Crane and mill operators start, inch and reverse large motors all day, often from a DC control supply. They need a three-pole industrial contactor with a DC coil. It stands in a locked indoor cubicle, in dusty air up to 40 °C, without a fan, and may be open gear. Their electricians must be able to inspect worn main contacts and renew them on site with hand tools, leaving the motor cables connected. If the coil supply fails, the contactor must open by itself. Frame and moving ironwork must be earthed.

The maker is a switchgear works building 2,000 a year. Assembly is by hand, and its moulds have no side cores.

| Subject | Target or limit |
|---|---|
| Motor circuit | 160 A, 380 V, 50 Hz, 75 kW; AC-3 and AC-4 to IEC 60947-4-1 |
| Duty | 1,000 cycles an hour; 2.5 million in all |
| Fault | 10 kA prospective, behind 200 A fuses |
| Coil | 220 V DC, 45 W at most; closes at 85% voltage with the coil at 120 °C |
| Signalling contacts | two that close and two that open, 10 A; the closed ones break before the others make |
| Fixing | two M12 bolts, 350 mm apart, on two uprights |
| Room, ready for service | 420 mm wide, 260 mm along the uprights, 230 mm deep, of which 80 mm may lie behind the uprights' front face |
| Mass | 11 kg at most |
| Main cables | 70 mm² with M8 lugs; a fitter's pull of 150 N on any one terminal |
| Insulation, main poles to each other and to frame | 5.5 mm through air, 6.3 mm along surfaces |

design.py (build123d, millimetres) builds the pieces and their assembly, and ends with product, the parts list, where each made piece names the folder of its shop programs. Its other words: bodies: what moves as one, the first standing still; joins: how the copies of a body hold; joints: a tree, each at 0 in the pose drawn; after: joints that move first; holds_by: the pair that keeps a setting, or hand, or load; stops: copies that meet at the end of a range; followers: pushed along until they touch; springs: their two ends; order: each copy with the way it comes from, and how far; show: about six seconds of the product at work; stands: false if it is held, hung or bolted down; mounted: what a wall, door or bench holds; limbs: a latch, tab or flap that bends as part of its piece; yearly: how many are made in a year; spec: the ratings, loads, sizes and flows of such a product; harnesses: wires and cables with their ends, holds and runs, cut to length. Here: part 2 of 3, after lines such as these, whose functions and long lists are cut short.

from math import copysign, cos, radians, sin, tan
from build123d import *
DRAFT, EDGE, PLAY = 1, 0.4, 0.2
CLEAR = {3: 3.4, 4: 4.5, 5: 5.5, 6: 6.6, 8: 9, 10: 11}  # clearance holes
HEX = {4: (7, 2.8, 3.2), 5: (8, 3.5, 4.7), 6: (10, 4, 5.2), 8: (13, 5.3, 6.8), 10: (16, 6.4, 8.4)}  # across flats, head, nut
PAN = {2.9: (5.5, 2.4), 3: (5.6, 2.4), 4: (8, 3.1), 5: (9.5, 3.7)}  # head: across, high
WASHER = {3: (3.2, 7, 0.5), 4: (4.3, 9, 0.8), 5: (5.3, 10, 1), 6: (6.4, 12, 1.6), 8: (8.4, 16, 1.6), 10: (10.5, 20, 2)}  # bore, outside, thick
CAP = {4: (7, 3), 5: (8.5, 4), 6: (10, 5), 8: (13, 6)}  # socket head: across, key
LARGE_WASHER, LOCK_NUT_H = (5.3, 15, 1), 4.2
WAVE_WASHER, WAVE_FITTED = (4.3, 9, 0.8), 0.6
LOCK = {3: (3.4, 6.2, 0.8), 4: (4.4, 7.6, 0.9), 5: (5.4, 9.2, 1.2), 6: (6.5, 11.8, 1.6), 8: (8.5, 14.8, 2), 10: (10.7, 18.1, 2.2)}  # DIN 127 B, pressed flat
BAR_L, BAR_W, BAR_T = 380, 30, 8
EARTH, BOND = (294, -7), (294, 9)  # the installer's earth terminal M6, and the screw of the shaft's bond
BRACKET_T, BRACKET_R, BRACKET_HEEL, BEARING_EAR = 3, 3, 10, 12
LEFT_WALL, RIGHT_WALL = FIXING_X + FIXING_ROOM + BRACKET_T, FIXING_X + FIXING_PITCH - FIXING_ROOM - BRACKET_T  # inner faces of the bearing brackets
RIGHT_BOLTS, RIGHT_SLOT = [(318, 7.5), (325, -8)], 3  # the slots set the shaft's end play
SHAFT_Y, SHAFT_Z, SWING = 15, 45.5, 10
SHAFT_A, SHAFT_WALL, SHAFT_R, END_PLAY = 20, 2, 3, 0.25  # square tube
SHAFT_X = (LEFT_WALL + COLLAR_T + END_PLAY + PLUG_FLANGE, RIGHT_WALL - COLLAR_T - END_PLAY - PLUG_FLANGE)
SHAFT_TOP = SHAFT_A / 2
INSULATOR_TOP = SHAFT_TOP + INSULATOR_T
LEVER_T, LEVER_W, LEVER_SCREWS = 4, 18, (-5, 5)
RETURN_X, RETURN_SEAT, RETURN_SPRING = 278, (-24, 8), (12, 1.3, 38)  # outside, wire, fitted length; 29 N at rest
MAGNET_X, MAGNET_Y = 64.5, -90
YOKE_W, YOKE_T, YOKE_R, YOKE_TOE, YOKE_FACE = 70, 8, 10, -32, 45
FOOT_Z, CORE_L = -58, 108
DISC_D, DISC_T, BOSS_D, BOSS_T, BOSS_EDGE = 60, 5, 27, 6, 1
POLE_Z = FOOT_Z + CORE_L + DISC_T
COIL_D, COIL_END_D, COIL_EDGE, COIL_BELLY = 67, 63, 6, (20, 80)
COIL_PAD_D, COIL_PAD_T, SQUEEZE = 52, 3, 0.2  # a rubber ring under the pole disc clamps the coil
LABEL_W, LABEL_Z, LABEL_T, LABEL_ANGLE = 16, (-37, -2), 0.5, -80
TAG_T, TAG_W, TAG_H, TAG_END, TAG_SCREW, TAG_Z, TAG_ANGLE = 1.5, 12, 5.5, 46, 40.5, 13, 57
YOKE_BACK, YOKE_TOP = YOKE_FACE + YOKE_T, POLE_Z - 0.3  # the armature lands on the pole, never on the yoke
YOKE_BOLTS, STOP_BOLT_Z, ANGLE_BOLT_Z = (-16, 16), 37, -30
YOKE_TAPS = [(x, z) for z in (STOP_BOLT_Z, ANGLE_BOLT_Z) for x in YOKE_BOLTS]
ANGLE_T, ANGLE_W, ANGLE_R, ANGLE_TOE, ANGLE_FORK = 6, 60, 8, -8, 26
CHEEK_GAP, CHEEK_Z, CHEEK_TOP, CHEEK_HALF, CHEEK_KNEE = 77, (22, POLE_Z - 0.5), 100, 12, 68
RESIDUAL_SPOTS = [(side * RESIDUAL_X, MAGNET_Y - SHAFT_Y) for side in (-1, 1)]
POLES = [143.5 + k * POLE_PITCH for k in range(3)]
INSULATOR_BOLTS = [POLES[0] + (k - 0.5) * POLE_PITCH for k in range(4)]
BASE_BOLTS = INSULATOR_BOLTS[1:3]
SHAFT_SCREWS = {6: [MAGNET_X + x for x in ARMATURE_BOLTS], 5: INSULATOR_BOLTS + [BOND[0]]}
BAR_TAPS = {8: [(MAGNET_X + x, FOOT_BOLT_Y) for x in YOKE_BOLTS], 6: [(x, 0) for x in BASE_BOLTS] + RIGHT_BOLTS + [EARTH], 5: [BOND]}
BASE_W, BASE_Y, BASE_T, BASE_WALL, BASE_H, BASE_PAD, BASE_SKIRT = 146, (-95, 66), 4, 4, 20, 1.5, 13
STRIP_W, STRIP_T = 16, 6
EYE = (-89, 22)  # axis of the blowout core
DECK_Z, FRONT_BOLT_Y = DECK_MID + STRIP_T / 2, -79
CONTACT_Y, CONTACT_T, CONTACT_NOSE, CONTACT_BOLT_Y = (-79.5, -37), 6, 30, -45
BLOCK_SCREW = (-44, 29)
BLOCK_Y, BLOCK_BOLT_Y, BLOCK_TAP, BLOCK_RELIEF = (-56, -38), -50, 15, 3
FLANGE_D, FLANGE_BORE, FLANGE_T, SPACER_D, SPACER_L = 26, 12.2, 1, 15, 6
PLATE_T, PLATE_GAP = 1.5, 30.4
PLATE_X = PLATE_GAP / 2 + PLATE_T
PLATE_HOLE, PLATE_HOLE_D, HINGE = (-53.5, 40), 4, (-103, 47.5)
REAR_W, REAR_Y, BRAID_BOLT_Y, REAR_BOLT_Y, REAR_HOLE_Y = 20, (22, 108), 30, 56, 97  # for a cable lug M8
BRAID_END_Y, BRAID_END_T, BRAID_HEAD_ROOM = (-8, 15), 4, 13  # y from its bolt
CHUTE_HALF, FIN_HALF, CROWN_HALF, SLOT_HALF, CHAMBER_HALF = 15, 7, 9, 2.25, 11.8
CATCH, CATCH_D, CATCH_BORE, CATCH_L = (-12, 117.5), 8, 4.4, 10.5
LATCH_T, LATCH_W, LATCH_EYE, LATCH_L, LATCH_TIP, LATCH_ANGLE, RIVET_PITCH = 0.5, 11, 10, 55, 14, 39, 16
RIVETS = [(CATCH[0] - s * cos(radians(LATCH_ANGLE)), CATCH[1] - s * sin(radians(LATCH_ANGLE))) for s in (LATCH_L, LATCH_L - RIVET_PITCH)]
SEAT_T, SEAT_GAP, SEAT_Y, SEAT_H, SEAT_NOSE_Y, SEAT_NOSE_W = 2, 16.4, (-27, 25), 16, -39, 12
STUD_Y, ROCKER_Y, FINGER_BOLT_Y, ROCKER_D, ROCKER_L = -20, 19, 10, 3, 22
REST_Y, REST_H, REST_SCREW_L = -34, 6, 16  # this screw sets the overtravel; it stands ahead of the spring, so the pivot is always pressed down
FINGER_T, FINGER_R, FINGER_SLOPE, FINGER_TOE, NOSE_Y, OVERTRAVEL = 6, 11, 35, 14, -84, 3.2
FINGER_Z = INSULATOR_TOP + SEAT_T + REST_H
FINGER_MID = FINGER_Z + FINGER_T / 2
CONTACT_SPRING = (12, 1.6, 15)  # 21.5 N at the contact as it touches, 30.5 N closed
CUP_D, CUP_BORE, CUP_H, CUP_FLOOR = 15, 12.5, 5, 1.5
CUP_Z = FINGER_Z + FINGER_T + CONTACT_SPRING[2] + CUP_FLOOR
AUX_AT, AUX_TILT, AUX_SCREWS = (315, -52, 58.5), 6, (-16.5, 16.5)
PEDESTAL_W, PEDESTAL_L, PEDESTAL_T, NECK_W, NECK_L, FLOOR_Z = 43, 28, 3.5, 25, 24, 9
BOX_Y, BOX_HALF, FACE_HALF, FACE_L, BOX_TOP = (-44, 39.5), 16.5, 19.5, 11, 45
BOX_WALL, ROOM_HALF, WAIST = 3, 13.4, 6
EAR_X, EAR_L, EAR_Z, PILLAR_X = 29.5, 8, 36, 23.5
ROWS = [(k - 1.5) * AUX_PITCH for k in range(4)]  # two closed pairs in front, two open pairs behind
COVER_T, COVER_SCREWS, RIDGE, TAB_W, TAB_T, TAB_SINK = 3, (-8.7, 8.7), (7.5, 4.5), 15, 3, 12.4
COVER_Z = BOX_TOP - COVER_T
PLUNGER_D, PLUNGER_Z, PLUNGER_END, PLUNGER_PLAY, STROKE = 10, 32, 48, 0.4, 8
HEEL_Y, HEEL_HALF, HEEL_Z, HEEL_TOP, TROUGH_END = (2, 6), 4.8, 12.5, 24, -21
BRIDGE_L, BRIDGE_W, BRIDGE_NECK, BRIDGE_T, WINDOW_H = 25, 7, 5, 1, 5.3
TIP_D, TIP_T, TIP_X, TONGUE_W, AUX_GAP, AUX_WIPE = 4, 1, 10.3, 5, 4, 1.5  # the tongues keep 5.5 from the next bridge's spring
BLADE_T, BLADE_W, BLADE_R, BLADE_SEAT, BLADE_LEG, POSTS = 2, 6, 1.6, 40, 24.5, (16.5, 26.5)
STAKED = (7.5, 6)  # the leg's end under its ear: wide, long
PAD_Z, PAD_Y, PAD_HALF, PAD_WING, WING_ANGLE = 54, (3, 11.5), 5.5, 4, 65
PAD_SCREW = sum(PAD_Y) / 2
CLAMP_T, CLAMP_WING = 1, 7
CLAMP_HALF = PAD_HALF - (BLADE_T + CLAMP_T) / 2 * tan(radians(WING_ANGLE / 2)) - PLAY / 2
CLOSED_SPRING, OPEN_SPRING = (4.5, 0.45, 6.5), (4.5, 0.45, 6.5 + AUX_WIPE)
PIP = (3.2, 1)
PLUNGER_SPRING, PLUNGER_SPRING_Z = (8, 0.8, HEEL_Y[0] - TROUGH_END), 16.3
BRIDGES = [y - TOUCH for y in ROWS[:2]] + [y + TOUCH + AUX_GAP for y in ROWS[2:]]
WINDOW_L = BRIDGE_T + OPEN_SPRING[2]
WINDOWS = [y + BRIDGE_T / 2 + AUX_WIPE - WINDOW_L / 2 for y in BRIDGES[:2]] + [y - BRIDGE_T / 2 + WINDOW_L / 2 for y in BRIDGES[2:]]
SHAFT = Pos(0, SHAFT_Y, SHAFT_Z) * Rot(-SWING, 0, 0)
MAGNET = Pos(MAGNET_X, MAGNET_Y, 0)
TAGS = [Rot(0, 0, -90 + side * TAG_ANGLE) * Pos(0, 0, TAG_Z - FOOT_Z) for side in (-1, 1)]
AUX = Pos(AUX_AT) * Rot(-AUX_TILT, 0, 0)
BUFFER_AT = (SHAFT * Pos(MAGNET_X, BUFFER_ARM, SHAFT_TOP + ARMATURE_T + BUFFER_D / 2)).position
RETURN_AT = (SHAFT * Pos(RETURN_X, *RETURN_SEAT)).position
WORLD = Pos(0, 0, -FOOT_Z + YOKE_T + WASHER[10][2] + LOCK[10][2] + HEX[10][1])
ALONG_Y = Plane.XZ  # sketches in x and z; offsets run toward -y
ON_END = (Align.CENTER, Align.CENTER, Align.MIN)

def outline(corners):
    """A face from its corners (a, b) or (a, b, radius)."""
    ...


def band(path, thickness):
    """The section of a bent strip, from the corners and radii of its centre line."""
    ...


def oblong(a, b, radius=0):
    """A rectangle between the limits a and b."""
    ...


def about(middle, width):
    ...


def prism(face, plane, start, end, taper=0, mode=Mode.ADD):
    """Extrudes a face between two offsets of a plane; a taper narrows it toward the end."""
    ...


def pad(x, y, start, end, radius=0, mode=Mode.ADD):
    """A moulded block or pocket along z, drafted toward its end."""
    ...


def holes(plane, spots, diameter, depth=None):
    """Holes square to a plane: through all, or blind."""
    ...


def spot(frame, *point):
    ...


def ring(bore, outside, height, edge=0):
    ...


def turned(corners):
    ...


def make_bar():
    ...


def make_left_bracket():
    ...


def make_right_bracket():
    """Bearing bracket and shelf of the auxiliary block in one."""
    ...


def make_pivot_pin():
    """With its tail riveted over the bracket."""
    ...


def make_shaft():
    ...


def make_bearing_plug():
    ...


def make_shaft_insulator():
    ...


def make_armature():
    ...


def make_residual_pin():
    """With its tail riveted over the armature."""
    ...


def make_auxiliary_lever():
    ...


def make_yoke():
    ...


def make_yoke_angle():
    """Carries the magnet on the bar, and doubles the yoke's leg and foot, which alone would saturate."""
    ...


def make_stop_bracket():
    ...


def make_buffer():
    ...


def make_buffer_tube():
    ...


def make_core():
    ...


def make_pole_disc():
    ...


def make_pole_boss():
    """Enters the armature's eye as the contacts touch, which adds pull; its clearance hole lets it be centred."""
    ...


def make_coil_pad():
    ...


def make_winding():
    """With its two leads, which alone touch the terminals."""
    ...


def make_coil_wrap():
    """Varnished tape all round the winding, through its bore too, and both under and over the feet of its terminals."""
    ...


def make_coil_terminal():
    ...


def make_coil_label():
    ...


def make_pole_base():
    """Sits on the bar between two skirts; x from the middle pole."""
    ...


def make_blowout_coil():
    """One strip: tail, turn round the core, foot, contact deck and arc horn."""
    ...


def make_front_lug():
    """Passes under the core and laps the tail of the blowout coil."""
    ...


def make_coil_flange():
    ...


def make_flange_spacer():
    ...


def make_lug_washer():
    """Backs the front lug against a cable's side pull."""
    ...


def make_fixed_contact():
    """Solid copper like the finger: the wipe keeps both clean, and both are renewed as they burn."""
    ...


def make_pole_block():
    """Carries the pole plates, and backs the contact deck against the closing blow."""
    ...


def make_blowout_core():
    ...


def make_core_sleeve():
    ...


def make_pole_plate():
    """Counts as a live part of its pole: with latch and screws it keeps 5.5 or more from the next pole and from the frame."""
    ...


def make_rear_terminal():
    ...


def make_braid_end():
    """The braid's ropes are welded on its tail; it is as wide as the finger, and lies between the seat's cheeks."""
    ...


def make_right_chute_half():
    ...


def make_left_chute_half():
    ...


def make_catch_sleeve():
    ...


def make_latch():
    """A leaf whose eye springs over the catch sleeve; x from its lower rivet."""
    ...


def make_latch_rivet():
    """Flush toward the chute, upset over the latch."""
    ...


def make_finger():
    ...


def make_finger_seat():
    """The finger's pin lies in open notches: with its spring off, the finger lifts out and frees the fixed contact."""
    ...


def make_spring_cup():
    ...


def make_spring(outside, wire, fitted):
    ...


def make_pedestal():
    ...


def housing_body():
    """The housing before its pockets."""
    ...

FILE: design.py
def make_auxiliary_housing():
    front, rear, floor = BOX_Y[0] + BOX_WALL, BOX_Y[1] - BOX_WALL, FLOOR_Z + BOX_WALL
    room, way, body = about(0, 2 * ROOM_HALF), PLUNGER_D + PLUNGER_PLAY, housing_body()
    with BuildPart() as housing:
        add(body)
        for y in ((front, TROUGH_END - 3), (ROWS[3] - 4, rear)):
            pad(room, y, BOX_TOP, floor, 1.5, Mode.SUBTRACT)
        pad(room, (TROUGH_END - 0.4, -WAIST - 0.5), BOX_TOP, 22, 1.5, Mode.SUBTRACT)
        pad(room, (WAIST + 0.5, ROWS[3] - 6.5), BOX_TOP, HEEL_TOP, 1.5, Mode.SUBTRACT)
        pad(about(0, 2 * ROOM_HALF - 2), (WAIST + 3, ROWS[3] - 7.5), HEEL_TOP, floor + 4, 1.5, Mode.SUBTRACT)
        pad(about(0, 2 * HEEL_HALF + 1.6), (0, WAIST + 2), BOX_TOP, HEEL_TOP, 0, Mode.SUBTRACT)
        lean = (BOX_TOP - floor) * tan(radians(DRAFT))
        pad(about(0, PLUNGER_SPRING[0] + 1.6), (TROUGH_END - lean, 0), BOX_TOP, floor, 0, Mode.SUBTRACT)
        pad(about(0, 2 * HEEL_HALF + 1.6), (HEEL_Y[0] - STROKE - lean, HEEL_Y[1] + lean), BOX_TOP, floor, 0, Mode.SUBTRACT)
        pad(room, (front - 0.5, rear + 0.5), BOX_TOP, COVER_Z, 1.5, Mode.SUBTRACT)
        flare = (BOX_TOP + 1 - PLUNGER_Z) * tan(radians(DRAFT))
        with BuildSketch(ALONG_Y):  # the plunger's way
            with Locations((0, PLUNGER_Z)):
                Circle(way / 2)
            add(outline([(-way / 2, PLUNGER_Z), (way / 2, PLUNGER_Z), (way / 2 + flare, BOX_TOP + 1), (-way / 2 - flare, BOX_TOP + 1)]))
        extrude(amount=BOX_TOP + 5, both=True, mode=Mode.SUBTRACT)
        for y in ROWS:
            pad(about(0, 2 * EAR_X + 2), about(y, BLADE_T + 0.35), BOX_TOP, BLADE_SEAT, 0, Mode.SUBTRACT)
            for side in (-1, 1):
                pad(about(side * BLADE_LEG, BLADE_W + 0.3), about(y, BLADE_T + 0.17), BLADE_SEAT, EAR_Z, 0, Mode.SUBTRACT)
        for x in AUX_SCREWS:
            pad(about(x, 9.6), about(0, 9.6), BOX_TOP, floor, 4, Mode.SUBTRACT)
        holes(Plane.XY, [(x, 0) for x in AUX_SCREWS], CLEAR[4])
        holes(Plane.XY.offset(COVER_Z), [(x, 0) for x in COVER_SCREWS], 2.4, 8)
    return housing.part


def cover_blank():
    """The cover as moulded: lid, ridge, front tab and rear tongue."""
    front, rear = BOX_Y
    with BuildPart() as cover:
        pad(about(0, 2 * ROOM_HALF - 0.4), (front + BOX_WALL - 0.3, rear - BOX_WALL + 0.3), BOX_TOP, COVER_Z, 1.5)
        pad(about(0, PLUNGER_D), (front - 1, front + BOX_WALL), BOX_TOP, PLUNGER_Z + PLUNGER_D / 2 + 1)
        pad(about(0, PLUNGER_D), (rear - BOX_WALL, rear), BOX_TOP, PLUNGER_Z + (PLUNGER_D + PLUNGER_PLAY) / 2)
        pad(about(0, RIDGE[0]), (ROWS[0], rear - BOX_WALL), BOX_TOP, BOX_TOP + RIDGE[1], 1.5)
        with BuildPart():
            pad(about(0, TAB_W + 2), (front - TAB_T, front), BOX_TOP, PLUNGER_Z - TAB_W)
            w, low = TAB_W / 2, PLUNGER_Z - TAB_W / 2
            prism(outline([(-w - 0.4, BOX_TOP), (-w, low, w - 0.1), (w, low, w - 0.1), (w + 0.4, BOX_TOP)]), ALONG_Y, 0, -2 * front, 0, Mode.INTERSECT)
        for y in ROWS:  # the terminals drop in through these notches
            for side in (-1, 1):
                pad(about(side * ROOM_HALF, 2 * (ROOM_HALF - TIP_X) + TONGUE_W + 0.4), about(y, BLADE_T + 2 * TIP_T + 0.4), COVER_Z, BOX_TOP, 0, Mode.SUBTRACT)
        holes(Plane.XY, [(x, 0) for x in COVER_SCREWS], CLEAR[3])
    return cover.part


def make_auxiliary_cover():
    blank = cover_blank()
    with BuildPart() as cover:
        add(blank)
        with Locations(ALONG_Y.offset(TAB_T - BOX_Y[0]).location * Pos(0, PLUNGER_Z)):
            CounterSinkHole((PLUNGER_D + PLUNGER_PLAY) / 2, TAB_SINK / 2, 10, 90)
    return cover.part


def make_plunger():
    with BuildPart() as plunger:
        with Locations(ALONG_Y.offset(-PLUNGER_END).location * Pos(0, PLUNGER_Z)):
            Cylinder(PLUNGER_D / 2, PLUNGER_END - BOX_Y[0] + TAB_T, align=ON_END)
        chamfer(plunger.edges().sort_by(Axis.Y)[-1], 2.5)
        chamfer(plunger.edges().sort_by(Axis.Y)[0], 0.4)
        for side in (-1, 1):
            prism(oblong(HEEL_Y, (HEEL_Z, PLUNGER_Z - 2)), Plane.YZ, 0, side * (HEEL_HALF - 0.4), DRAFT)
            prism(oblong(HEEL_Y, (HEEL_Z, HEEL_TOP)), Plane.YZ, 0, side * HEEL_HALF, DRAFT)
            for y in WINDOWS:
                prism(oblong(about(y, WINDOW_L), about(PLUNGER_Z, WINDOW_H)), Plane.YZ, 0, side * PLUNGER_D / 2, -DRAFT / 2, Mode.SUBTRACT)
        with Locations(ALONG_Y.offset(-HEEL_Y[0] - 0.5).location * Pos(0, PLUNGER_SPRING_Z)):
            Cone(3, 2.5, 3, align=ON_END)
        for y, side in zip(WINDOWS, (-1, -1, 1, 1)):  # pips that seat the bridge springs
            with Locations(Plane((0, y + side * WINDOW_L / 2, PLUNGER_Z), z_dir=(0, -side, 0))):
                Cone(PIP[0] / 2 + 0.2, PIP[0] / 2 - 0.2, 2 * PIP[1])
    return plunger.part


def make_bridge():
    """Goes through its window flat, and is turned upright to lock."""
    with BuildPart() as bridge:
        with BuildSketch():
            Rectangle(BRIDGE_L, BRIDGE_NECK)
            for side in (-1, 1):
                add(oblong((side * (PLUNGER_D / 2 - 0.4), side * BRIDGE_L / 2), about(0, BRIDGE_W), 0.6))
        extrude(amount=BRIDGE_T / 2, both=True)
    return bridge.part


def make_contact_tip():
    with BuildPart() as tip:
        Cylinder(TIP_D / 2, TIP_T, align=ON_END)
        chamfer(tip.edges().sort_by(Axis.Z)[-1], 0.2)
    return tip.part


def dish(x, z, half, wing, radius):
    """The centre line of a floor between two wings."""
    out, up = half + wing * cos(radians(WING_ANGLE)), z + wing * sin(radians(WING_ANGLE))
    return [(x - out, up), (x - half, z, radius), (x + half, z, radius), (x + out, up)]


def make_terminal(side, post, end=STAKED):
    """Fixed contact, staple over the housing's wall, post and wire pad in one."""
    x, w, mid, r = side * post, BLADE_W / 2, PAD_Z - BLADE_T / 2, BLADE_R + BLADE_T / 2
    inner, outer = about(TIP_X, TONGUE_W)
    staple = [(inner, BOX_TOP, 1), (inner, PLUNGER_Z - 3.5, 1), (outer, PLUNGER_Z - 3.5, 1), (outer, BLADE_SEAT), (BLADE_LEG - w, BLADE_SEAT),
              (BLADE_LEG - w, EAR_Z), (BLADE_LEG + w, EAR_Z), (BLADE_LEG + w, BLADE_SEAT), (EAR_X, BLADE_SEAT), (EAR_X, BOX_TOP)]
    with BuildPart() as terminal:
        prism(outline([(side * a, *rest) for a, *rest in staple]), ALONG_Y, *about(0, BLADE_T))
        prism(oblong(about(side * BLADE_LEG, end[0]), (EAR_Z - end[1], EAR_Z)), ALONG_Y, *about(0, BLADE_T))
        prism(band([(0, BOX_TOP), (0, mid, r), (PAD_SCREW, mid)], BLADE_T), Plane.YZ, x - w, x + w)
        prism(band(dish(x, mid, PAD_HALF, PAD_WING, r), BLADE_T), ALONG_Y, -PAD_Y[1], -PAD_Y[0])
        holes(Plane.XY, [(x, PAD_SCREW)], 4)
    return terminal.part


def make_wire_clamp():
    """Nests in the wire pad and closes down to its floor."""
    with BuildPart() as clamp:
        prism(band(dish(0, CLAMP_T / 2, CLAMP_HALF, CLAMP_WING, BLADE_R - CLAMP_T / 2), CLAMP_T), ALONG_Y, *about(0, PAD_Y[1] - PAD_Y[0]))
        holes(Plane.XY, [(0, 0)], 4.3)
    return clamp.part


# Standard parts

def hexagon(size, height):
    flats = HEX[size][0] / 2
    with BuildPart() as part:
        with BuildSketch():
            RegularPolygon(flats, 6, major_radius=False)
        extrude(amount=height)
        edge = 0.15 * flats
        corners = [(0, 0), (flats, 0), (1.2 * flats, edge), (1.2 * flats, height - edge), (flats, height), (0, height)]
        revolve(Plane.XZ * outline(corners), Axis.Z, mode=Mode.INTERSECT)
    return part.part


def shank(size, length, point=0.6):
    return turned([(0, 0), (0, -length), (size / 2 - point, -length), (size / 2, point - length), (size / 2, 0)])


def make_bolt(size, length):
    return hexagon(size, HEX[size][1]) + shank(size, length)


def make_nut(size, height=None):
    return hexagon(size, height or HEX[size][2]) - Cylinder(size / 2, BAR_L)


def key_socket(flats, top, depth):
    return Pos(0, 0, top) * extrude(RegularPolygon(flats / 2, 6, major_radius=False), -depth)


def make_cap_screw(size, length):
    d, key = CAP[size]
    return Cylinder(d / 2, size, align=ON_END) + shank(size, length, 0.12 * size) - key_socket(key, size, 0.55 * size)


def make_set_screw(size, length):
    return shank(size, length, 0.12 * size) - key_socket(size / 2, 0, 0.6 * size)


def make_screw(size, length):
    d, h = PAN[size]
    stem = shank(size, length, 0.12 * size)
    with BuildPart() as screw:
        Cylinder(d / 2, h, align=ON_END)
        fillet(screw.edges().sort_by(Axis.Z)[-1], 0.55 * h)
        with Locations((0, 0, h)):
            for turn in (0, 90):
                Box(0.5 * d, 0.1 * d, h, rotation=(0, 0, turn), mode=Mode.SUBTRACT)
        add(stem)
    return screw.part


def make_lock_washer(size):
    bore, outside, t = LOCK[size]
    return ring(bore, outside, t) - Location((outside / 2, 0, t / 2), (30, 0, 0)) * Box(outside / 2, 0.4, 4 * t)


def make_spring_pin():
    return ring(ROCKER_D - 1.2, ROCKER_D + 0.04, ROCKER_L, 0.3) - Pos(0, ROCKER_D / 2, 0) * Box(0.36, ROCKER_D, 2 * ROCKER_L)


# Places. A seat lies on the face that a fastener clamps, with z pointing away from it.

UP, DOWN, LEFT, RIGHT, FRONT, REAR = (0, 0, 1), (0, 0, -1), (-1, 0, 0), (1, 0, 0), (0, -1, 0), (0, 1, 0)


def seat(frame, point, way=UP):
    return frame * Plane(point, x_dir=REAR if way[0] else RIGHT, z_dir=way).location


def over(seats, *heights):
    return [s * Pos(0, 0, sum(heights)) for s in seats]


shaft, magnet, aux = WORLD * SHAFT, WORLD * MAGNET, WORLD * AUX
coil = magnet * Pos(0, 0, FOOT_Z)
poles = [WORLD * Pos(x, 0, 0) for x in POLES]
arms = [shaft * Pos(x, 0, 0) for x in POLES]
armature = shaft * Pos(MAGNET_X, 0, SHAFT_TOP)
latches = [p * Plane.YZ.offset(-PLATE_X - LATCH_T).location * Location(RIVETS[0], LATCH_ANGLE) for p in poles]
sides = ((-1, LEFT), (1, RIGHT))

foot_seats = [seat(WORLD, (*p, BRACKET_T + ANGLE_T)) for p in BAR_TAPS[8]]
right_seats = [seat(WORLD, (*p, BRACKET_T)) for p in RIGHT_BOLTS]
base_seats = [seat(WORLD, (x, 0, BASE_T)) for x in BASE_BOLTS]
yoke_seats = [seat(magnet, (x, YOKE_BACK + (BRACKET_T if z == STOP_BOLT_Z else ANGLE_T), z), REAR) for x, z in YOKE_TAPS]
core_seats, boss_seats = [seat(coil, (0, 0, -YOKE_T), DOWN)], [seat(magnet, (0, 0, POLE_Z + BOSS_T))]
buffer_seats = [seat(WORLD * Pos(BUFFER_AT), (s * (CHEEK_GAP / 2 + BRACKET_T), 0, 0), way) for s, way in sides]
tag_seats = [seat(coil * t, (TAG_SCREW, 0, TAG_T)) for t in TAGS]
armature_seats, (*insulator_seats, bond_stud_seat) = ([seat(shaft, (x, 0, SHAFT_TOP - SHAFT_WALL), DOWN) for x in places] for places in SHAFT_SCREWS.values())
insulator_nut_seats = [seat(shaft, (x, 0, INSULATOR_TOP)) for x in INSULATOR_BOLTS]
earth_seats, bond_seats = [seat(WORLD, (*EARTH, 0))], [seat(shaft, (BOND[0], 0, SHAFT_TOP)), seat(WORLD, (*BOND, 0))]
stud_seats = [seat(a, (0, STUD_Y, SHAFT_TOP), DOWN) for a in arms]
lever_seats = [seat(shaft, (AUX_AT[0], -SHAFT_TOP, z), FRONT) for z in LEVER_SCREWS]
return_cup = WORLD * Pos(RETURN_AT) * Pos(0, 0, -RETURN_SPRING[2] - CUP_FLOOR)
return_seats = [seat(WORLD, (RETURN_X, RETURN_AT.Y, -BAR_T), DOWN)]
front_seats = [seat(p, (0, FRONT_BOLT_Y, -BASE_PAD), DOWN) for p in poles]
block_seats = [seat(p, (0, BLOCK_BOLT_Y, 0), DOWN) for p in poles]
rear_seats = [seat(p, (0, REAR_BOLT_Y, 0), DOWN) for p in poles]
contact_seats = [seat(p, (0, CONTACT_BOLT_Y, DECK_Z + CONTACT_T)) for p in poles]
plate_seats = [seat(p, (s * PLATE_X, *at), way) for p in poles for s, way in sides for at in (EYE, BLOCK_SCREW)]
hinge_seats = [seat(p, (-PLATE_X, *HINGE), LEFT) for p in poles]
catch_seats = [seat(p, (-CROWN_HALF, *CATCH), LEFT) for p in poles]
catch_nut_seats = [seat(p, (CROWN_HALF, *CATCH), RIGHT) for p in poles]
braid_seats = [seat(a, (0, FINGER_BOLT_Y, FINGER_Z + FINGER_T)) for a in arms] + [seat(p, (0, BRAID_BOLT_Y, BASE_T + STRIP_T)) for p in poles]
braid_bolt_seats = [seat(a, (0, FINGER_BOLT_Y, FINGER_Z), DOWN) for a in arms] + [seat(p, (0, BRAID_BOLT_Y, BASE_T), DOWN) for p in poles]
aux_seats = [seat(aux, (x, 0, FLOOR_Z + BOX_WALL)) for x in AUX_SCREWS]
clamp_seats = [seat(aux, (s * POSTS[k % 2], y + PAD_SCREW, PAD_Z)) for k, y in enumerate(ROWS) for s, _ in sides]
facing = [(-1, FRONT, REAR)] * 2 + [(1, REAR, FRONT)] * 2  # the side of each row on which its bridge lies
fixed_tips = [seat(aux, (s * TIP_X, y + f * BLADE_T / 2, PLUNGER_Z), way) for y, (f, way, _) in zip(ROWS, facing) for s, _ in sides]
bridge_tips = [seat(aux, (s * TIP_X, y - f * BRIDGE_T / 2, PLUNGER_Z), way) for y, (f, _, way) in zip(BRIDGES, facing) for s, _ in sides]
bridge_springs = [seat(aux, (0, y + f * BRIDGE_T / 2, PLUNGER_Z), way) for y, (f, way, _) in zip(BRIDGES, facing)]
plunger_spring = seat(aux, (0, TROUGH_END, PLUNGER_SPRING_Z), REAR)
contact_springs = [seat(a, (0, STUD_Y, FINGER_Z + FINGER_T)) for a in arms]


def at(places, piece):
    return [place * piece for place in places]


if __name__ == "__main__":
    pivot, plug, cup, nut5 = make_pivot_pin(), make_bearing_plug(), make_spring_cup(), make_nut(5)
    washer = {size: ring(*sizes) for size, sizes in WASHER.items()}
    lock = {size: make_lock_washer(size) for size in LOCK}
    W, L = {size: sizes[2] for size, sizes in WASHER.items()}, {size: sizes[2] for size, sizes in LOCK.items()}
    base_bolt_seats = front_seats + block_seats + rear_seats
    assembly = Compound(children=[
        WORLD * make_bar(),  # Bar-1
        WORLD * make_left_bracket(),  # Left bracket-1
        WORLD * make_right_bracket(),  # Right bracket-1
        *at([seat(WORLD, (LEFT_WALL, SHAFT_Y, SHAFT_Z), RIGHT), seat(WORLD, (RIGHT_WALL, SHAFT_Y, SHAFT_Z), LEFT)], pivot),  # Pivot pin
        *at(right_seats, washer[6]),  # Bracket washer
        *at(over(right_seats, W[6]), lock[6]),  # Bracket lock washer
        *at(over(right_seats, W[6], L[6]), make_bolt(6, 16)),  # Bracket bolt
        shaft * make_shaft(),  # Shaft-1
        *at([seat(shaft, (SHAFT_X[0], 0, 0), RIGHT), seat(shaft, (SHAFT_X[1], 0, 0), LEFT)], plug),  # Bearing plug
        shaft * make_shaft_insulator(),  # Shaft insulator-1
        *at(insulator_seats, make_cap_screw(5, 16)),  # Insulator bolt
        *at(insulator_nut_seats, washer[5]),  # Insulator washer
        *at(over(insulator_nut_seats, W[5]), lock[5]),  # Insulator lock washer
        *at(over(insulator_nut_seats, W[5], L[5]), nut5),  # Insulator nut
        armature * make_armature(),  # Armature-1
        *at([armature * Pos(*p) for p in RESIDUAL_SPOTS], make_residual_pin()),  # Residual pin
        *at(armature_seats, lock[6]),  # Armature lock washer
        *at(over(armature_seats, L[6]), make_cap_screw(6, 10)),  # Armature bolt
        shaft * Pos(AUX_AT[0], 0, 0) * make_auxiliary_lever(),  # Auxiliary lever-1
        *at(lever_seats, lock[4]),  # Lever lock washer
        *at(over(lever_seats, L[4]), make_screw(4, 25)),  # Lever screw
        *at(earth_seats, washer[6]),  # Earth washer
        *at(over(earth_seats, W[6]), lock[6]),  # Earth lock washer
        *at(over(earth_seats, W[6], L[6]), make_bolt(6, 16)),  # Earth bolt
        *at([bond_stud_seat, *over(bond_seats[1:], L[5])], make_cap_screw(5, 10)),  # Bond screw
        *at(bond_seats, lock[5]),  # Bond lock washer
        *at(over(bond_seats[:1], L[5]), nut5),  # Bond nut
        *at(return_seats, lock[5]),  # Return lock washer
        *at(over(return_seats, L[5]), make_bolt(5, 45)),  # Return stud
        *at([seat(WORLD, (RETURN_X, RETURN_AT.Y, 0))] + [return_cup * Pos(0, 0, -k * HEX[5][2]) for k in (2, 1)], nut5),  # Return nut
        *at([seat(a, (0, STUD_Y, CUP_Z), DOWN) for a in arms] + [return_cup], cup),  # Spring cup
        return_cup * Pos(0, 0, CUP_FLOOR) * make_spring(*RETURN_SPRING),  # Return spring-1
        magnet * make_yoke(),  # Yoke-1
        magnet * make_stop_bracket(),  # Stop bracket-1
        magnet * make_yoke_angle(),  # Yoke angle-1
        *at(yoke_seats, lock[8]),  # Yoke lock washer
        *at(over(yoke_seats, L[8]), make_bolt(8, 16)),  # Yoke bolt
        *at(foot_seats, lock[8]),  # Foot lock washer
        *at(over(foot_seats, L[8]), make_cap_screw(8, 20)),  # Foot bolt
        coil * make_core(),  # Core-1
        *at(core_seats, washer[10]),  # Core washer
        *at(over(core_seats, W[10]), lock[10]),  # Core lock washer
        *at(over(core_seats, W[10], L[10]), make_bolt(10, 25)),  # Core bolt
        coil * make_winding(),  # Winding-1
        coil * make_coil_wrap(),  # Coil wrap-1
        magnet * Rot(0, 0, LABEL_ANGLE - LABEL_W / radians(COIL_D)) * make_coil_label(),  # Coil label-1
        *at([coil * t for t in TAGS], make_coil_terminal()),  # Coil terminal
        *at(tag_seats, washer[3]),  # Coil terminal washer
        *at(over(tag_seats, W[3]), lock[3]),  # Coil terminal lock washer
        *at(over(tag_seats, W[3], L[3]), make_screw(3, 8)),  # Coil terminal screw
        coil * Pos(0, 0, CORE_L - COIL_PAD_T) * make_coil_pad(),  # Coil pad-1
        coil * Pos(0, 0, CORE_L) * make_pole_disc(),  # Pole disc-1
        magnet * Pos(0, 0, POLE_Z) * make_pole_boss(),  # Pole boss-1
        *at(boss_seats, washer[8]),  # Boss washer
        *at(over(boss_seats, W[8]), lock[8]),  # Boss lock washer
        *at(over(boss_seats, W[8], L[8]), make_bolt(8, 30)),  # Boss bolt
        seat(WORLD * Pos(BUFFER_AT), (-CHEEK_GAP / 2, 0, 0), RIGHT) * make_buffer(),  # Buffer-1
        seat(WORLD * Pos(BUFFER_AT), (-CHEEK_GAP / 2, 0, 0), RIGHT) * make_buffer_tube(),  # Buffer tube-1
        *at(buffer_seats, ring(*LARGE_WASHER)),  # Buffer washer
        *at(over(buffer_seats[1:], LARGE_WASHER[2]), make_screw(5, 100)),  # Buffer screw
        *at(over(buffer_seats[:1], LARGE_WASHER[2]), lock[5]),  # Buffer lock washer
        *at(over(buffer_seats[:1], LARGE_WASHER[2], L[5]), nut5),  # Buffer nut
        poles[1] * make_pole_base(),  # Pole base-1
        *at(base_seats + base_bolt_seats, washer[6]),  # Base washer
        *at(over(base_seats + base_bolt_seats, W[6]), lock[6]),  # Base lock washer
        *at(over(base_seats + front_seats, W[6], L[6]), make_bolt(6, 16)),  # Base bolt
        *at(over(rear_seats, W[6], L[6]), make_bolt(6, 14)),  # Strip bolt
        *at(over(block_seats, W[6], L[6]), make_bolt(6, 25)),  # Block bolt
        *at(poles, make_blowout_coil()),  # Blowout coil
        *at(poles, make_front_lug()),  # Front lug
        *at([seat(p, (s * STRIP_W / 2, *EYE), way) for p in poles for s, way in sides], make_coil_flange()),  # Coil flange
        *at([seat(p, (STRIP_W / 2 + FLANGE_T, *EYE), RIGHT) for p in poles], make_flange_spacer()),  # Flange spacer
        *at([seat(p, (-PLATE_GAP / 2, *EYE), RIGHT) for p in poles], make_lug_washer()),  # Lug washer
        *at([seat(p, (-PLATE_GAP / 2, *EYE), RIGHT) for p in poles], make_core_sleeve()),  # Core sleeve
        *at([seat(p, (-PLATE_GAP / 2, *EYE), RIGHT) for p in poles], make_blowout_core()),  # Blowout core
        *at(poles, make_pole_block()),  # Pole block
        *at(over(poles, DECK_Z), make_fixed_contact()),  # Fixed contact
        *at(contact_seats, lock[6]),  # Contact lock washer
        *at(over(contact_seats, L[6]), make_bolt(6, 14)),  # Contact bolt
        *at([p * Plane.YZ.offset(x).location for p in poles for x in (-PLATE_X, PLATE_GAP / 2)], make_pole_plate()),  # Pole plate
        *at(plate_seats, lock[5]),  # Plate lock washer
        *at(over(plate_seats, L[5]), make_screw(5, 16)),  # Plate screw
        *at(latches, make_latch()),  # Latch
        *at([seat(p, (-PLATE_GAP / 2, *r), LEFT) for p in poles for r in RIVETS], make_latch_rivet()),  # Latch rivet
        *at(poles, make_left_chute_half()),  # Left chute half
        *at(poles, make_right_chute_half()),  # Right chute half
        *at(catch_seats, make_catch_sleeve()),  # Catch sleeve
        *at(over(catch_seats, CATCH_L), make_screw(4, 35)),  # Catch screw
        *at(catch_nut_seats, lock[4]),  # Catch lock washer
        *at(over(catch_nut_seats, L[4]), make_nut(4)),  # Catch nut
        *at(hinge_seats, ring(*WAVE_WASHER)),  # Hinge washer
        *at(over(hinge_seats, WAVE_FITTED), make_screw(4, 40)),  # Hinge screw
        *at([seat(p, (PLATE_X, *HINGE), RIGHT) for p in poles], make_nut(4, LOCK_NUT_H)),  # Hinge nut
        *at(over(poles, BASE_T), make_rear_terminal()),  # Rear terminal
        *at(arms, make_finger_seat()),  # Finger seat
        *at(arms, make_finger()),  # Finger
        *at([seat(a, (-ROCKER_L / 2, ROCKER_Y, FINGER_MID), RIGHT) for a in arms], make_spring_pin()),  # Finger pin
        *at([seat(a, (0, REST_Y, FINGER_Z - REST_H + REST_SCREW_L)) for a in arms], make_set_screw(4, REST_SCREW_L)),  # Rest screw
        *at([seat(a, (0, REST_Y, FINGER_Z + FINGER_T)) for a in arms], make_nut(4)),  # Rest nut
        *at(stud_seats, washer[5]),  # Stud washer
        *at(over(stud_seats, W[5]), lock[5]),  # Stud lock washer
        *at(over(stud_seats, W[5], L[5]), make_bolt(5, 50)),  # Contact stud
        *at([seat(a, (0, STUD_Y, z)) for a in arms for z in (INSULATOR_TOP + SEAT_T, CUP_Z, CUP_Z + HEX[5][2])], nut5),  # Stud nut
        *at(contact_springs, make_spring(*CONTACT_SPRING)),  # Contact spring
        *at(braid_bolt_seats, make_bolt(6, 20)),  # Braid bolt
        *at(braid_seats, make_braid_end()),  # Braid end
        *at(over(braid_seats, BRAID_END_T), washer[6]),  # Braid washer
        *at(over(braid_seats, BRAID_END_T, W[6]), lock[6]),  # Braid lock washer
        *at(over(braid_seats, BRAID_END_T, W[6], L[6]), make_nut(6)),  # Braid nut
        aux * make_pedestal(),  # Pedestal-1
        aux * make_auxiliary_housing(),  # Auxiliary housing-1
        *at(aux_seats, lock[4]),  # Housing lock washer
        *at(over(aux_seats, L[4]), make_cap_screw(4, 25)),  # Housing screw
        aux * make_auxiliary_cover(),  # Auxiliary cover-1
        *at([seat(aux, (x, 0, BOX_TOP)) for x in COVER_SCREWS], make_screw(2.9, 9.5)),  # Cover screw
        aux * make_plunger(),  # Plunger-1
        plunger_spring * make_spring(*PLUNGER_SPRING),  # Plunger spring-1
        *at([seat(aux, (0, y, PLUNGER_Z), FRONT) for y in BRIDGES], make_bridge()),  # Bridge
        *at(bridge_springs[:2], make_spring(*CLOSED_SPRING)),  # Break spring
        *at(bridge_springs[2:], make_spring(*OPEN_SPRING)),  # Make spring
        *at(fixed_tips + bridge_tips, make_contact_tip()),  # Contact tip
        *at([aux * Pos(0, y, 0) for y in ROWS[::2]], make_terminal(-1, POSTS[0])),  # Inner left terminal
        *at([aux * Pos(0, y, 0) for y in ROWS[::2]], make_terminal(1, POSTS[0])),  # Inner right terminal
        *at([aux * Pos(0, y, 0) for y in ROWS[1::2]], make_terminal(-1, POSTS[1])),  # Outer left terminal
        *at([aux * Pos(0, y, 0) for y in ROWS[1::2]], make_terminal(1, POSTS[1])),  # Outer right terminal
        *at(clamp_seats, make_wire_clamp()),  # Wire clamp
        *at(over(clamp_seats, CLAMP_T), lock[4]),  # Clamp lock washer
        *at(over(clamp_seats, CLAMP_T, L[4]), make_screw(4, 8)),  # Clamp screw
    ])

YELLOW, TIN, ORANGE, GREY, BLACK = "#c9b678 zinc steel", "tin", "#c8693f plastic", "#b0a2a6 plastic", "#37333a plastic"
MADE = {
    ("mild steel S235", YELLOW): ["Bar", "Shaft", "Armature", "Yoke", "Yoke angle", "Core", "Pole disc", "Pole boss", "Blowout core", "Pivot pin", "Buffer tube",
                                  "Left bracket", "Right bracket", "Stop bracket", "Auxiliary lever"],
    ("mild steel S235", "zinc steel"): ["Catch sleeve"],
    ("steel DC01", YELLOW): ["Pole plate", "Finger seat", "Wire clamp"],
    ("cold-heading steel C10C", YELLOW): ["Latch rivet", "Spring cup"],
    ("spring steel", YELLOW): ["Latch", "Return spring", "Contact spring"],
    ("stainless steel 304", "stainless steel"): ["Plunger spring", "Break spring", "Make spring"],
    ("copper ETP", TIN): ["Blowout coil", "Front lug", "Rear terminal", "Braid end"],
    ("copper ETP", "silver"): ["Fixed contact", "Finger"],
    ("brass C260", TIN): ["Coil terminal"],
    ("copper winding", "copper"): ["Winding"],
    ("brass C260", "brass"): ["Residual pin", "Bridge", "Inner left terminal", "Inner right terminal", "Outer left terminal", "Outer right terminal"],
    ("silver contact AgNi", "silver"): ["Contact tip"],
    ("BMC", ORANGE): ["Pole base", "Shaft insulator"],
    ("BMC", GREY): ["Left chute half", "Right chute half"],
    ("BMC", BLACK): ["Pedestal", "Auxiliary housing", "Auxiliary cover", "Plunger"],
    ("GPO-3 laminate", BLACK): ["Pole block"],
    ("PA6", BLACK): ["Bearing plug"],
    ("filament-wound GRP", BLACK): ["Core sleeve", "Flange spacer"],
    ("rubber NBR", "#5a5560 rubber"): ["Buffer"],
    ("silicone", "#5a5560 rubber"): ["Coil pad"],
    ("insulation winding", "#8f8388 paint"): ["Coil wrap"],
    ("vulcanised fibre", "#a88a66 plastic"): ["Coil flange", "Lug washer"],
    ("pressboard", "#a5643a plastic"): ["Coil label"],
}
BOUGHT = {
    "ISO4762 M4x25": ["Housing screw"], "ISO4762 M5x10": ["Bond screw"], "ISO4762 M5x16": ["Insulator bolt"], "ISO4762 M6x10": ["Armature bolt"], "ISO4762 M8x20": ["Foot bolt"],
    "ISO4026 M4x16": ["Rest screw"], "ISO4017 M5x45": ["Return stud"], "ISO4017 M5x50": ["Contact stud"],
    "ISO4017 M6x14": ["Strip bolt", "Contact bolt"], "ISO4017 M6x16": ["Bracket bolt", "Base bolt", "Earth bolt"],
    "ISO4017 M6x20": ["Braid bolt"], "ISO4017 M6x25": ["Block bolt"],
    "ISO4017 M8x16": ["Yoke bolt"], "ISO4017 M8x30": ["Boss bolt"], "ISO4017 M10x25": ["Core bolt"],
    "ISO7045 M3x8": ["Coil terminal screw"], "ISO7045 M4x8": ["Clamp screw"], "ISO7045 M4x25": ["Lever screw"], "ISO7045 M4x35": ["Catch screw"],
    "ISO7045 M4x40": ["Hinge screw"], "ISO7045 M5x16": ["Plate screw"], "TAPPING 2.9x9.5": ["Cover screw"],
    "ISO4032 M4": ["Catch nut", "Rest nut"], "ISO4032 M5": ["Insulator nut", "Return nut", "Buffer nut", "Stud nut", "Bond nut"], "ISO4032 M6": ["Braid nut"],
    "ISO7089 M3": ["Coil terminal washer"], "ISO7089 M5": ["Insulator washer", "Stud washer"],
    "ISO7089 M6": ["Bracket washer", "Base washer", "Earth washer", "Braid washer"], "ISO7089 M8": ["Boss washer"], "ISO7089 M10": ["Core washer"],
}
LOCKS = {3: ["Coil terminal"], 4: ["Lever", "Catch", "Housing", "Clamp"], 5: ["Insulator", "Buffer", "Plate", "Return", "Stud", "Bond"],
         6: ["Bracket", "Armature", "Base", "Contact", "Braid", "Earth"], 8: ["Yoke", "Foot", "Boss"], 10: ["Core"]}
pieces = {name: {"folder": name.lower().replace(" ", "_"), "material": material, "finish": finish} for (material, finish), names in MADE.items() for name in names}
pieces |= {name: {"bought": size} for size, names in BOUGHT.items() for name in names}
pieces |= {f"{name} lock washer": {"bought": f"spring lock washer M{size}, DIN 127 B, {LOCK[size][0]} x {LOCK[size][1]} x {LOCK[size][2]}", "material": "zinc steel", "finish": "zinc steel"}
           for size, names in LOCKS.items() for name in names}
pieces["Buffer screw"] = {"bought": "pan head screw M5 x 100, DIN 7985", "material": "zinc steel", "finish": "zinc steel",
                          "threads": [{"male": True, "d": 5, "pitch": 0.8, "from": [0, 0, 0], "to": [0, 0, -100]}]}
pieces["Hinge screw"] |= {"material": "stainless steel 304", "finish": "stainless steel"}  # not magnetic, or it would short the blowout field
pieces["Hinge nut"] = {"bought": "all-metal prevailing torque nut M4, DIN 980 V", "material": "zinc steel", "finish": "zinc steel",
                       "threads": [{"male": False, "d": 4, "pitch": 0.7, "from": [0, 0, 0], "to": [0, 0, LOCK_NUT_H]}]}
pieces["Hinge washer"] = {"bought": "wave spring washer M4, DIN 137 B, 4.3 x 9 x 0.5", "material": "spring steel", "finish": "zinc steel", "flexible": True}
pieces["Buffer washer"] = {"bought": "large or penny washer ISO7093 M5, 15 x 1, zinc steel", "material": "mild steel", "finish": "zinc steel"}
pieces["Finger pin"] = {"bought": "slotted spring pin ISO 8752 3 x 22, heavy duty, 6.32 kN", "material": "spring steel", "finish": "oiled spring steel", "flexible": True}
pieces["Latch"]["flexible"] = True
for name in ("Latch rivet", "Pivot pin", "Residual pin", "Inner left terminal", "Inner right terminal", "Outer left terminal", "Outer right terminal"):
    pieces[name]["set"] = True


def point(frame, *xyz):
    return [round(v, 3) for v in spot(frame, *xyz)]


def toward(frame, way):
    return [round(v, 4) for v in spot(frame, *way) - frame.position]


def copies(name, *numbers):
    return [f"{name}-{n}" for n in numbers]


def put(names, numbers, way=UP, travel=40):
    """Steps that fit the numbered copies of each piece in turn."""
    return [{"put": copies(name, *numbers), "from": list(way), "travel": travel} for name in names.split(", ")]


def group(name, steps, way=UP, travel=60, **how):
    """Built aside, then fitted as one."""
    return [{"group": name, "steps": steps}, {"put": [f"@{name}"], **(how or {"from": list(way), "travel": travel})}]


ONE, TWO, THREE, FOUR = [1], [1, 2], [1, 2, 3], [1, 2, 3, 4]
shaft_up, shaft_down, shaft_front, shaft_rear = (toward(shaft, way) for way in (UP, DOWN, FRONT, REAR))
aux_up, aux_front, aux_rear = (toward(aux, way) for way in (UP, FRONT, REAR))
TERMINALS = [f"{post} {side} terminal-{n}" for n in TWO for post in ("Inner", "Outer") for side in ("left", "right")]
BRAID_JOINT = "Braid end, Braid washer, Braid lock washer, Braid nut"
CABLE_PULL = 150  # N, a fitter bending a 70 mm2 cable into place
CHUTE_SWING, LATCH_BEND, FINGER_ROCK = 134, 13, 7.8

def pole_steps(n):
    left, right = [4 * n - 3, 4 * n - 2], [4 * n - 1, 4 * n]
    chute = put("Left chute half", [n]) + put("Right chute half", [n], RIGHT) + put("Catch sleeve, Catch screw", [n], LEFT)
    chute += put("Catch lock washer, Catch nut", [n], RIGHT)
    plate = put("Pole plate", [2 * n - 1]) + put("Latch", [n], LEFT) + put("Latch rivet", [2 * n - 1, 2 * n], RIGHT)
    return (put("Blowout coil", [n]) + put("Front lug", [n], LEFT) + put("Coil flange", [2 * n - 1], UP) + put("Coil flange", [2 * n], RIGHT)
            + put("Core sleeve, Flange spacer, Blowout core, Pole block", [n], RIGHT) + put("Lug washer", [n], LEFT) + put("Fixed contact, Contact lock washer, Contact bolt", [n])
            + put("Pole plate", [2 * n], RIGHT) + put("Plate lock washer, Plate screw", right, RIGHT)
            + group(f"chute {n}", chute, UP, 100) + group(f"latch plate {n}", plate, LEFT) + put("Plate lock washer, Plate screw", left, LEFT)
            + put("Hinge washer, Hinge screw", [n], LEFT, 50) + put("Hinge nut", [n], RIGHT))


def finger_steps(n):
    steps = put("Finger", [n]) + put("Finger pin", [n], LEFT) + put("Braid bolt", [n], shaft_down) + put("Rest screw, Rest nut", [n], shaft_up)
    return group(f"finger {n}", steps, shaft_up)


def bridge_steps(n):
    lean = facing[n - 1][0]
    ahead, below = (0.7, 2.4) if lean > 0 else (0.5, 1.7)  # lying flat, it passes between the pip and the window's end
    turn = {"at": point(aux, 0, BRIDGES[n - 1] + ahead * lean, PLUNGER_Z - below), "axis": list(RIGHT), "angle": -90 * lean}
    steps = put("Bridge", [n]) + put("Contact tip", [7 + 2 * n, 8 + 2 * n], aux_front if lean > 0 else aux_rear)
    return group(f"bridge {n}", steps, turn=turn, path=[[30, 0, 0]])


base_steps = put("Pole base", ONE)
for n in THREE:
    base_steps += group(f"pole {n}", pole_steps(n), UP, 140) + group(f"rear {n}", put("Rear terminal", [n]) + put("Braid bolt", [n + 3], DOWN) + put(BRAID_JOINT, [n + 3]))
base_steps += put("Base washer, Base lock washer", range(3, 12), DOWN) + put("Base bolt", [3, 4, 5], DOWN) + put("Strip bolt, Block bolt", THREE, DOWN)

shaft_steps = (put("Shaft", ONE) + put("Bearing plug", [1], LEFT) + put("Bearing plug", [2], RIGHT) + put("Shaft insulator", ONE, shaft_up)
               + put("Insulator bolt", FOUR, shaft_down) + put("Insulator washer, Insulator lock washer, Insulator nut", FOUR, shaft_up)
               + put("Bond screw", ONE, shaft_down) + put("Bond lock washer, Bond nut", ONE, shaft_up)
               + put("Finger seat", THREE, shaft_up) + put("Stud washer, Stud lock washer, Contact stud", THREE, shaft_down, 60) + put("Stud nut", [1, 4, 7], shaft_up, 60)
               + [step for n in THREE for step in finger_steps(n)] + put("Contact spring, Spring cup", THREE, shaft_up)
               + put("Stud nut", [2, 5, 8], shaft_up) + put("Stud nut", [3, 6, 9], shaft_up)
               + group("armature", put("Armature", ONE) + put("Residual pin", TWO, shaft_down), shaft_up)
               + put("Armature lock washer, Armature bolt", TWO, shaft_down)
               + put("Auxiliary lever", ONE, shaft_up) + put("Lever lock washer, Lever screw", TWO, shaft_front))

coil_steps = put("Winding", ONE)
for n, tag in zip(TWO, TAGS):
    coil_steps += put("Coil terminal", [n], toward(tag, RIGHT))
coil_steps += [{"put": ["Coil wrap-1"], "in_place": "wound"}] + put("Coil label", ONE, FRONT) + put("Coil terminal washer, Coil terminal lock washer, Coil terminal screw", TWO)

stop_steps = (put("Stop bracket", ONE) + group("buffer", put("Buffer tube", ONE) + put("Buffer", ONE, LEFT, 80))
              + put("Buffer washer", [2], RIGHT) + put("Buffer screw", ONE, RIGHT, 105) + put("Buffer washer, Buffer lock washer, Buffer nut", ONE, LEFT))
magnet_steps = (put("Yoke, Core", ONE, UP, 130) + put("Core washer, Core lock washer, Core bolt", ONE, DOWN) + group("coil", coil_steps, UP, 130)
                + put("Coil pad, Pole disc, Pole boss, Boss washer, Boss lock washer, Boss bolt", ONE) + group("stop", stop_steps, REAR)
                + put("Yoke angle", ONE, REAR) + put("Yoke lock washer, Yoke bolt", FOUR, REAR))

plunger_steps = put("Plunger", ONE)
for n in FOUR:
    plunger_steps += bridge_steps(n)
plunger_steps += put("Break spring, Make spring", TWO, RIGHT) + put("Plunger spring, Auxiliary cover", ONE, aux_front, 100)
aux_steps = put("Auxiliary housing", ONE) + put("Housing lock washer, Housing screw", TWO, aux_up, 70)  # captive under the wire pads; a straight key passes beside them
aux_steps += group("plunger", plunger_steps, aux_up) + put("Cover screw", TWO, aux_up)
for n, terminal in enumerate(TERMINALS, 1):  # the fitter holds the plunger 3 mm in while these drop past the bridges
    aux_steps += group(f"terminal {n}", [{"put": [terminal]}] + put("Contact tip", [n], aux_front if n <= 4 else aux_rear), aux_up)
aux_steps += put("Wire clamp, Clamp lock washer, Clamp screw", range(1, 9), aux_up)

product = {
    "name": "Three-pole shaft contactor, 160 A, DC coil",
    "yearly": 2000,
    "pieces": pieces,
    "bodies": {
        "frame": ["Bar-1"],
        "shaft": ["Shaft-1", "Shaft insulator-1", "Armature-1", "Auxiliary lever-1", "Bond screw-1", "Bond lock washer-1", "Bond nut-1", *copies("Stud nut", *range(1, 10)),
                  *(f"{name}-{n}" for n in TWO for name in ("Bearing plug", "Residual pin", "Armature bolt", "Armature lock washer", "Lever lock washer", "Lever screw")),
                  *(f"Insulator {name}-{n}" for n in FOUR for name in ("bolt", "washer", "lock washer", "nut")),
                  *(f"{name}-{n}" for n in THREE for name in ("Finger seat", "Stud washer", "Stud lock washer", "Contact stud", "Contact spring", "Spring cup"))],
        **{f"finger {n}": [f"{name}-{n}" for name in ("Finger", "Finger pin", "Rest screw", "Rest nut", "Braid bolt", "Braid end", "Braid washer", "Braid lock washer", "Braid nut")] for n in THREE},
        "plunger": ["Plunger-1", *copies("Break spring", 1, 2), *copies("Make spring", 1, 2)],
        **{f"bridge {n}": [f"Bridge-{n}", *copies("Contact tip", 7 + 2 * n, 8 + 2 * n)] for n in FOUR},
        **{f"chute {n}": [f"{name}-{n}" for name in ("Left chute half", "Right chute half", "Catch sleeve", "Catch screw", "Catch lock washer", "Catch nut")] for n in THREE},
    },
    "joins": [
        ["Pivot pin-1", "Left bracket-1", "stake"], ["Pivot pin-2", "Right bracket-1", "stake"],
        *([f"Bearing plug-{n}", "Shaft-1", "press"] for n in TWO),  # light or slack, as the tube's bore falls; the square and the pin's collar hold it
        *([f"Residual pin-{n}", "Armature-1", "stake"] for n in TWO),
        ["Coil wrap-1", "Winding-1", "glue"], ["Coil label-1", "Coil wrap-1", "glue"],
        *([f"Coil terminal-{n}", other, how] for n in TWO for other, how in (("Winding-1", "solder"), ("Coil wrap-1", "glue"))),  # taped in and varnished
        *([f"Front lug-{n}", f"Blowout coil-{n}", "solder"] for n in THREE),  # silver-brazed by torch
        *([f"Finger pin-{n}", f"Finger-{n}", "press"] for n in THREE),
        *([f"Latch rivet-{2 * n - k}", other, "stake"] for n in THREE for k in (0, 1) for other in (f"Latch-{n}", f"Pole plate-{2 * n - 1}")),
        *([terminal, "Auxiliary housing-1", "stake"] for terminal in TERMINALS),
        *([f"Contact tip-{n}", carrier, "solder"] for n, carrier in enumerate(TERMINALS + copies("Bridge", *sorted(2 * FOUR)), 1)),  # resistance-brazed
    ],
    "joints": [
        {"name": "close", "type": "hinge", "on": "frame", "moves": "shaft", "at": point(shaft, POLES[1], 0, 0), "axis": RIGHT, "range": [0, SWING]},  # the magnet drives it
        *({"name": f"rock {n}", "type": "hinge", "on": "shaft", "moves": f"finger {n}", "at": point(a, 0, ROCKER_Y, FINGER_MID), "axis": LEFT, "range": [0, FINGER_ROCK]}
          for n, a in zip(THREE, arms)),
        {"name": "push", "type": "slide", "on": "frame", "moves": "plunger", "at": point(aux, 0, 0, PLUNGER_Z), "axis": aux_front, "range": [0, STROKE]},
        *({"name": f"wipe {n}", "type": "slide", "on": "plunger", "moves": f"bridge {n}", "at": point(aux, 0, y, PLUNGER_Z), "axis": aux_front if n < 3 else aux_rear,
           "range": [-AUX_WIPE, STROKE - AUX_GAP - AUX_WIPE] if n < 3 else [0, STROKE - AUX_GAP]} for n, y in zip(FOUR, BRIDGES)),  # ends just before the spring is solid
        *({"name": f"swing {n}", "type": "hinge", "on": "frame", "moves": f"chute {n}", "at": point(p, 0, *HINGE), "axis": RIGHT, "range": [0, CHUTE_SWING],
           "after": {f"latch {n}": LATCH_BEND}, "holds_by": [f"Latch-{n}", f"Catch sleeve-{n}"]} for n, p in zip(THREE, poles)),
    ],
    "limbs": [{"name": f"latch {n}", "of": f"Latch-{n}", "box": [[RIVET_PITCH + 3, -10, -1], [LATCH_L + LATCH_TIP + 1, 10, 2]], "at": point(place, RIVET_PITCH + 3, 0, 0),
               "axis": toward(place, REAR), "range": [0, LATCH_BEND]} for n, place in zip(THREE, latches)],
    "stops": [
        {"joint": "close", "at": 0, "between": ["Armature-1", "Buffer-1"]},
        {"joint": "close", "at": SWING, "between": ["Residual pin-1", "Pole disc-1"]},
        *({"joint": f"rock {n}", "at": 0, "between": [f"Rest screw-{n}", f"Finger seat-{n}"]} for n in THREE),
        *({"joint": f"rock {n}", "at": FINGER_ROCK, "between": [f"Finger-{n}", f"Contact stud-{n}"]} for n in THREE),
        *({"joint": "push", "at": end, "between": ["Plunger-1", "Auxiliary housing-1"]} for end in (0, STROKE)),
        *({"joint": f"swing {n}", "at": end, "between": [f"Left chute half-{n}", f"{other}-{n}"]} for n in THREE for end, other in ((0, "Pole block"), (CHUTE_SWING, "Front lug"))),
    ],
    "followers": [
        *({"joint": f"rock {n}", "between": [f"Finger-{n}", f"Fixed contact-{n}"], "toward": -1} for n in THREE),
        {"joint": "push", "between": ["Plunger-1", "Auxiliary lever-1"], "toward": -1},
        *({"joint": f"wipe {n}", "between": copies("Contact tip", 7 + 2 * n, 2 * n - 1), "toward": -1} for n in FOUR),
    ],
    "springs": [
        {"copy": "Return spring-1", "from": ["frame", point(return_cup, 0, 0, CUP_FLOOR)], "to": ["shaft", point(shaft, RETURN_X, *RETURN_SEAT)]},
        *({"copy": f"Contact spring-{n}", "from": [f"finger {n}", point(s, 0, 0, 0)], "to": ["shaft", point(s, 0, 0, CONTACT_SPRING[2])]} for n, s in zip(THREE, contact_springs)),
        {"copy": "Plunger spring-1", "from": ["frame", point(plunger_spring, 0, 0, 0)], "to": ["plunger", point(plunger_spring, 0, 0, PLUNGER_SPRING[2])]},
        *({"copy": copy, "from": [f"bridge {n}", point(s, 0, 0, 0)], "to": ["plunger", point(s, 0, 0, (CLOSED_SPRING if n < 3 else OPEN_SPRING)[2])]}
          for n, s, copy in zip(FOUR, bridge_springs, copies("Break spring", 1, 2) + copies("Make spring", 1, 2))),
    ],
    "order": (  # springs go in squeezed to their fitted length, and the ring lugs go on before their bolts and nuts
        put("Bar", ONE) + group("base", base_steps) + put("Base washer, Base lock washer, Base bolt", TWO)
        + put("Return lock washer, Return stud", ONE, DOWN, 50) + put("Return nut", [1]) + put("Return nut", [2]) + put("Return nut", [3])
        + put("Earth washer, Earth lock washer, Earth bolt", ONE) + put("Bond lock washer, Bond screw", [2]) + put("Spring cup", [4]) + put("Return spring", ONE)
        + group("shaft", shaft_steps, path=[[0, 0, 4], [0, 160, 0]])
        + group("left bearing", put("Left bracket", ONE) + put("Pivot pin", [1], RIGHT), LEFT, 100)
        + group("magnet", magnet_steps, shaft_front, 160)
        + put("Foot lock washer, Foot bolt", TWO, UP, 100)
        + group("right bearing", put("Right bracket", ONE) + put("Pivot pin", [2], LEFT, 25), RIGHT, 100)
        + put("Bracket washer, Bracket lock washer, Bracket bolt", TWO, UP, 16)
        + put(BRAID_JOINT, THREE, shaft_up, 20) + put("Pedestal", ONE, aux_up) + group("auxiliary block", aux_steps, aux_up)
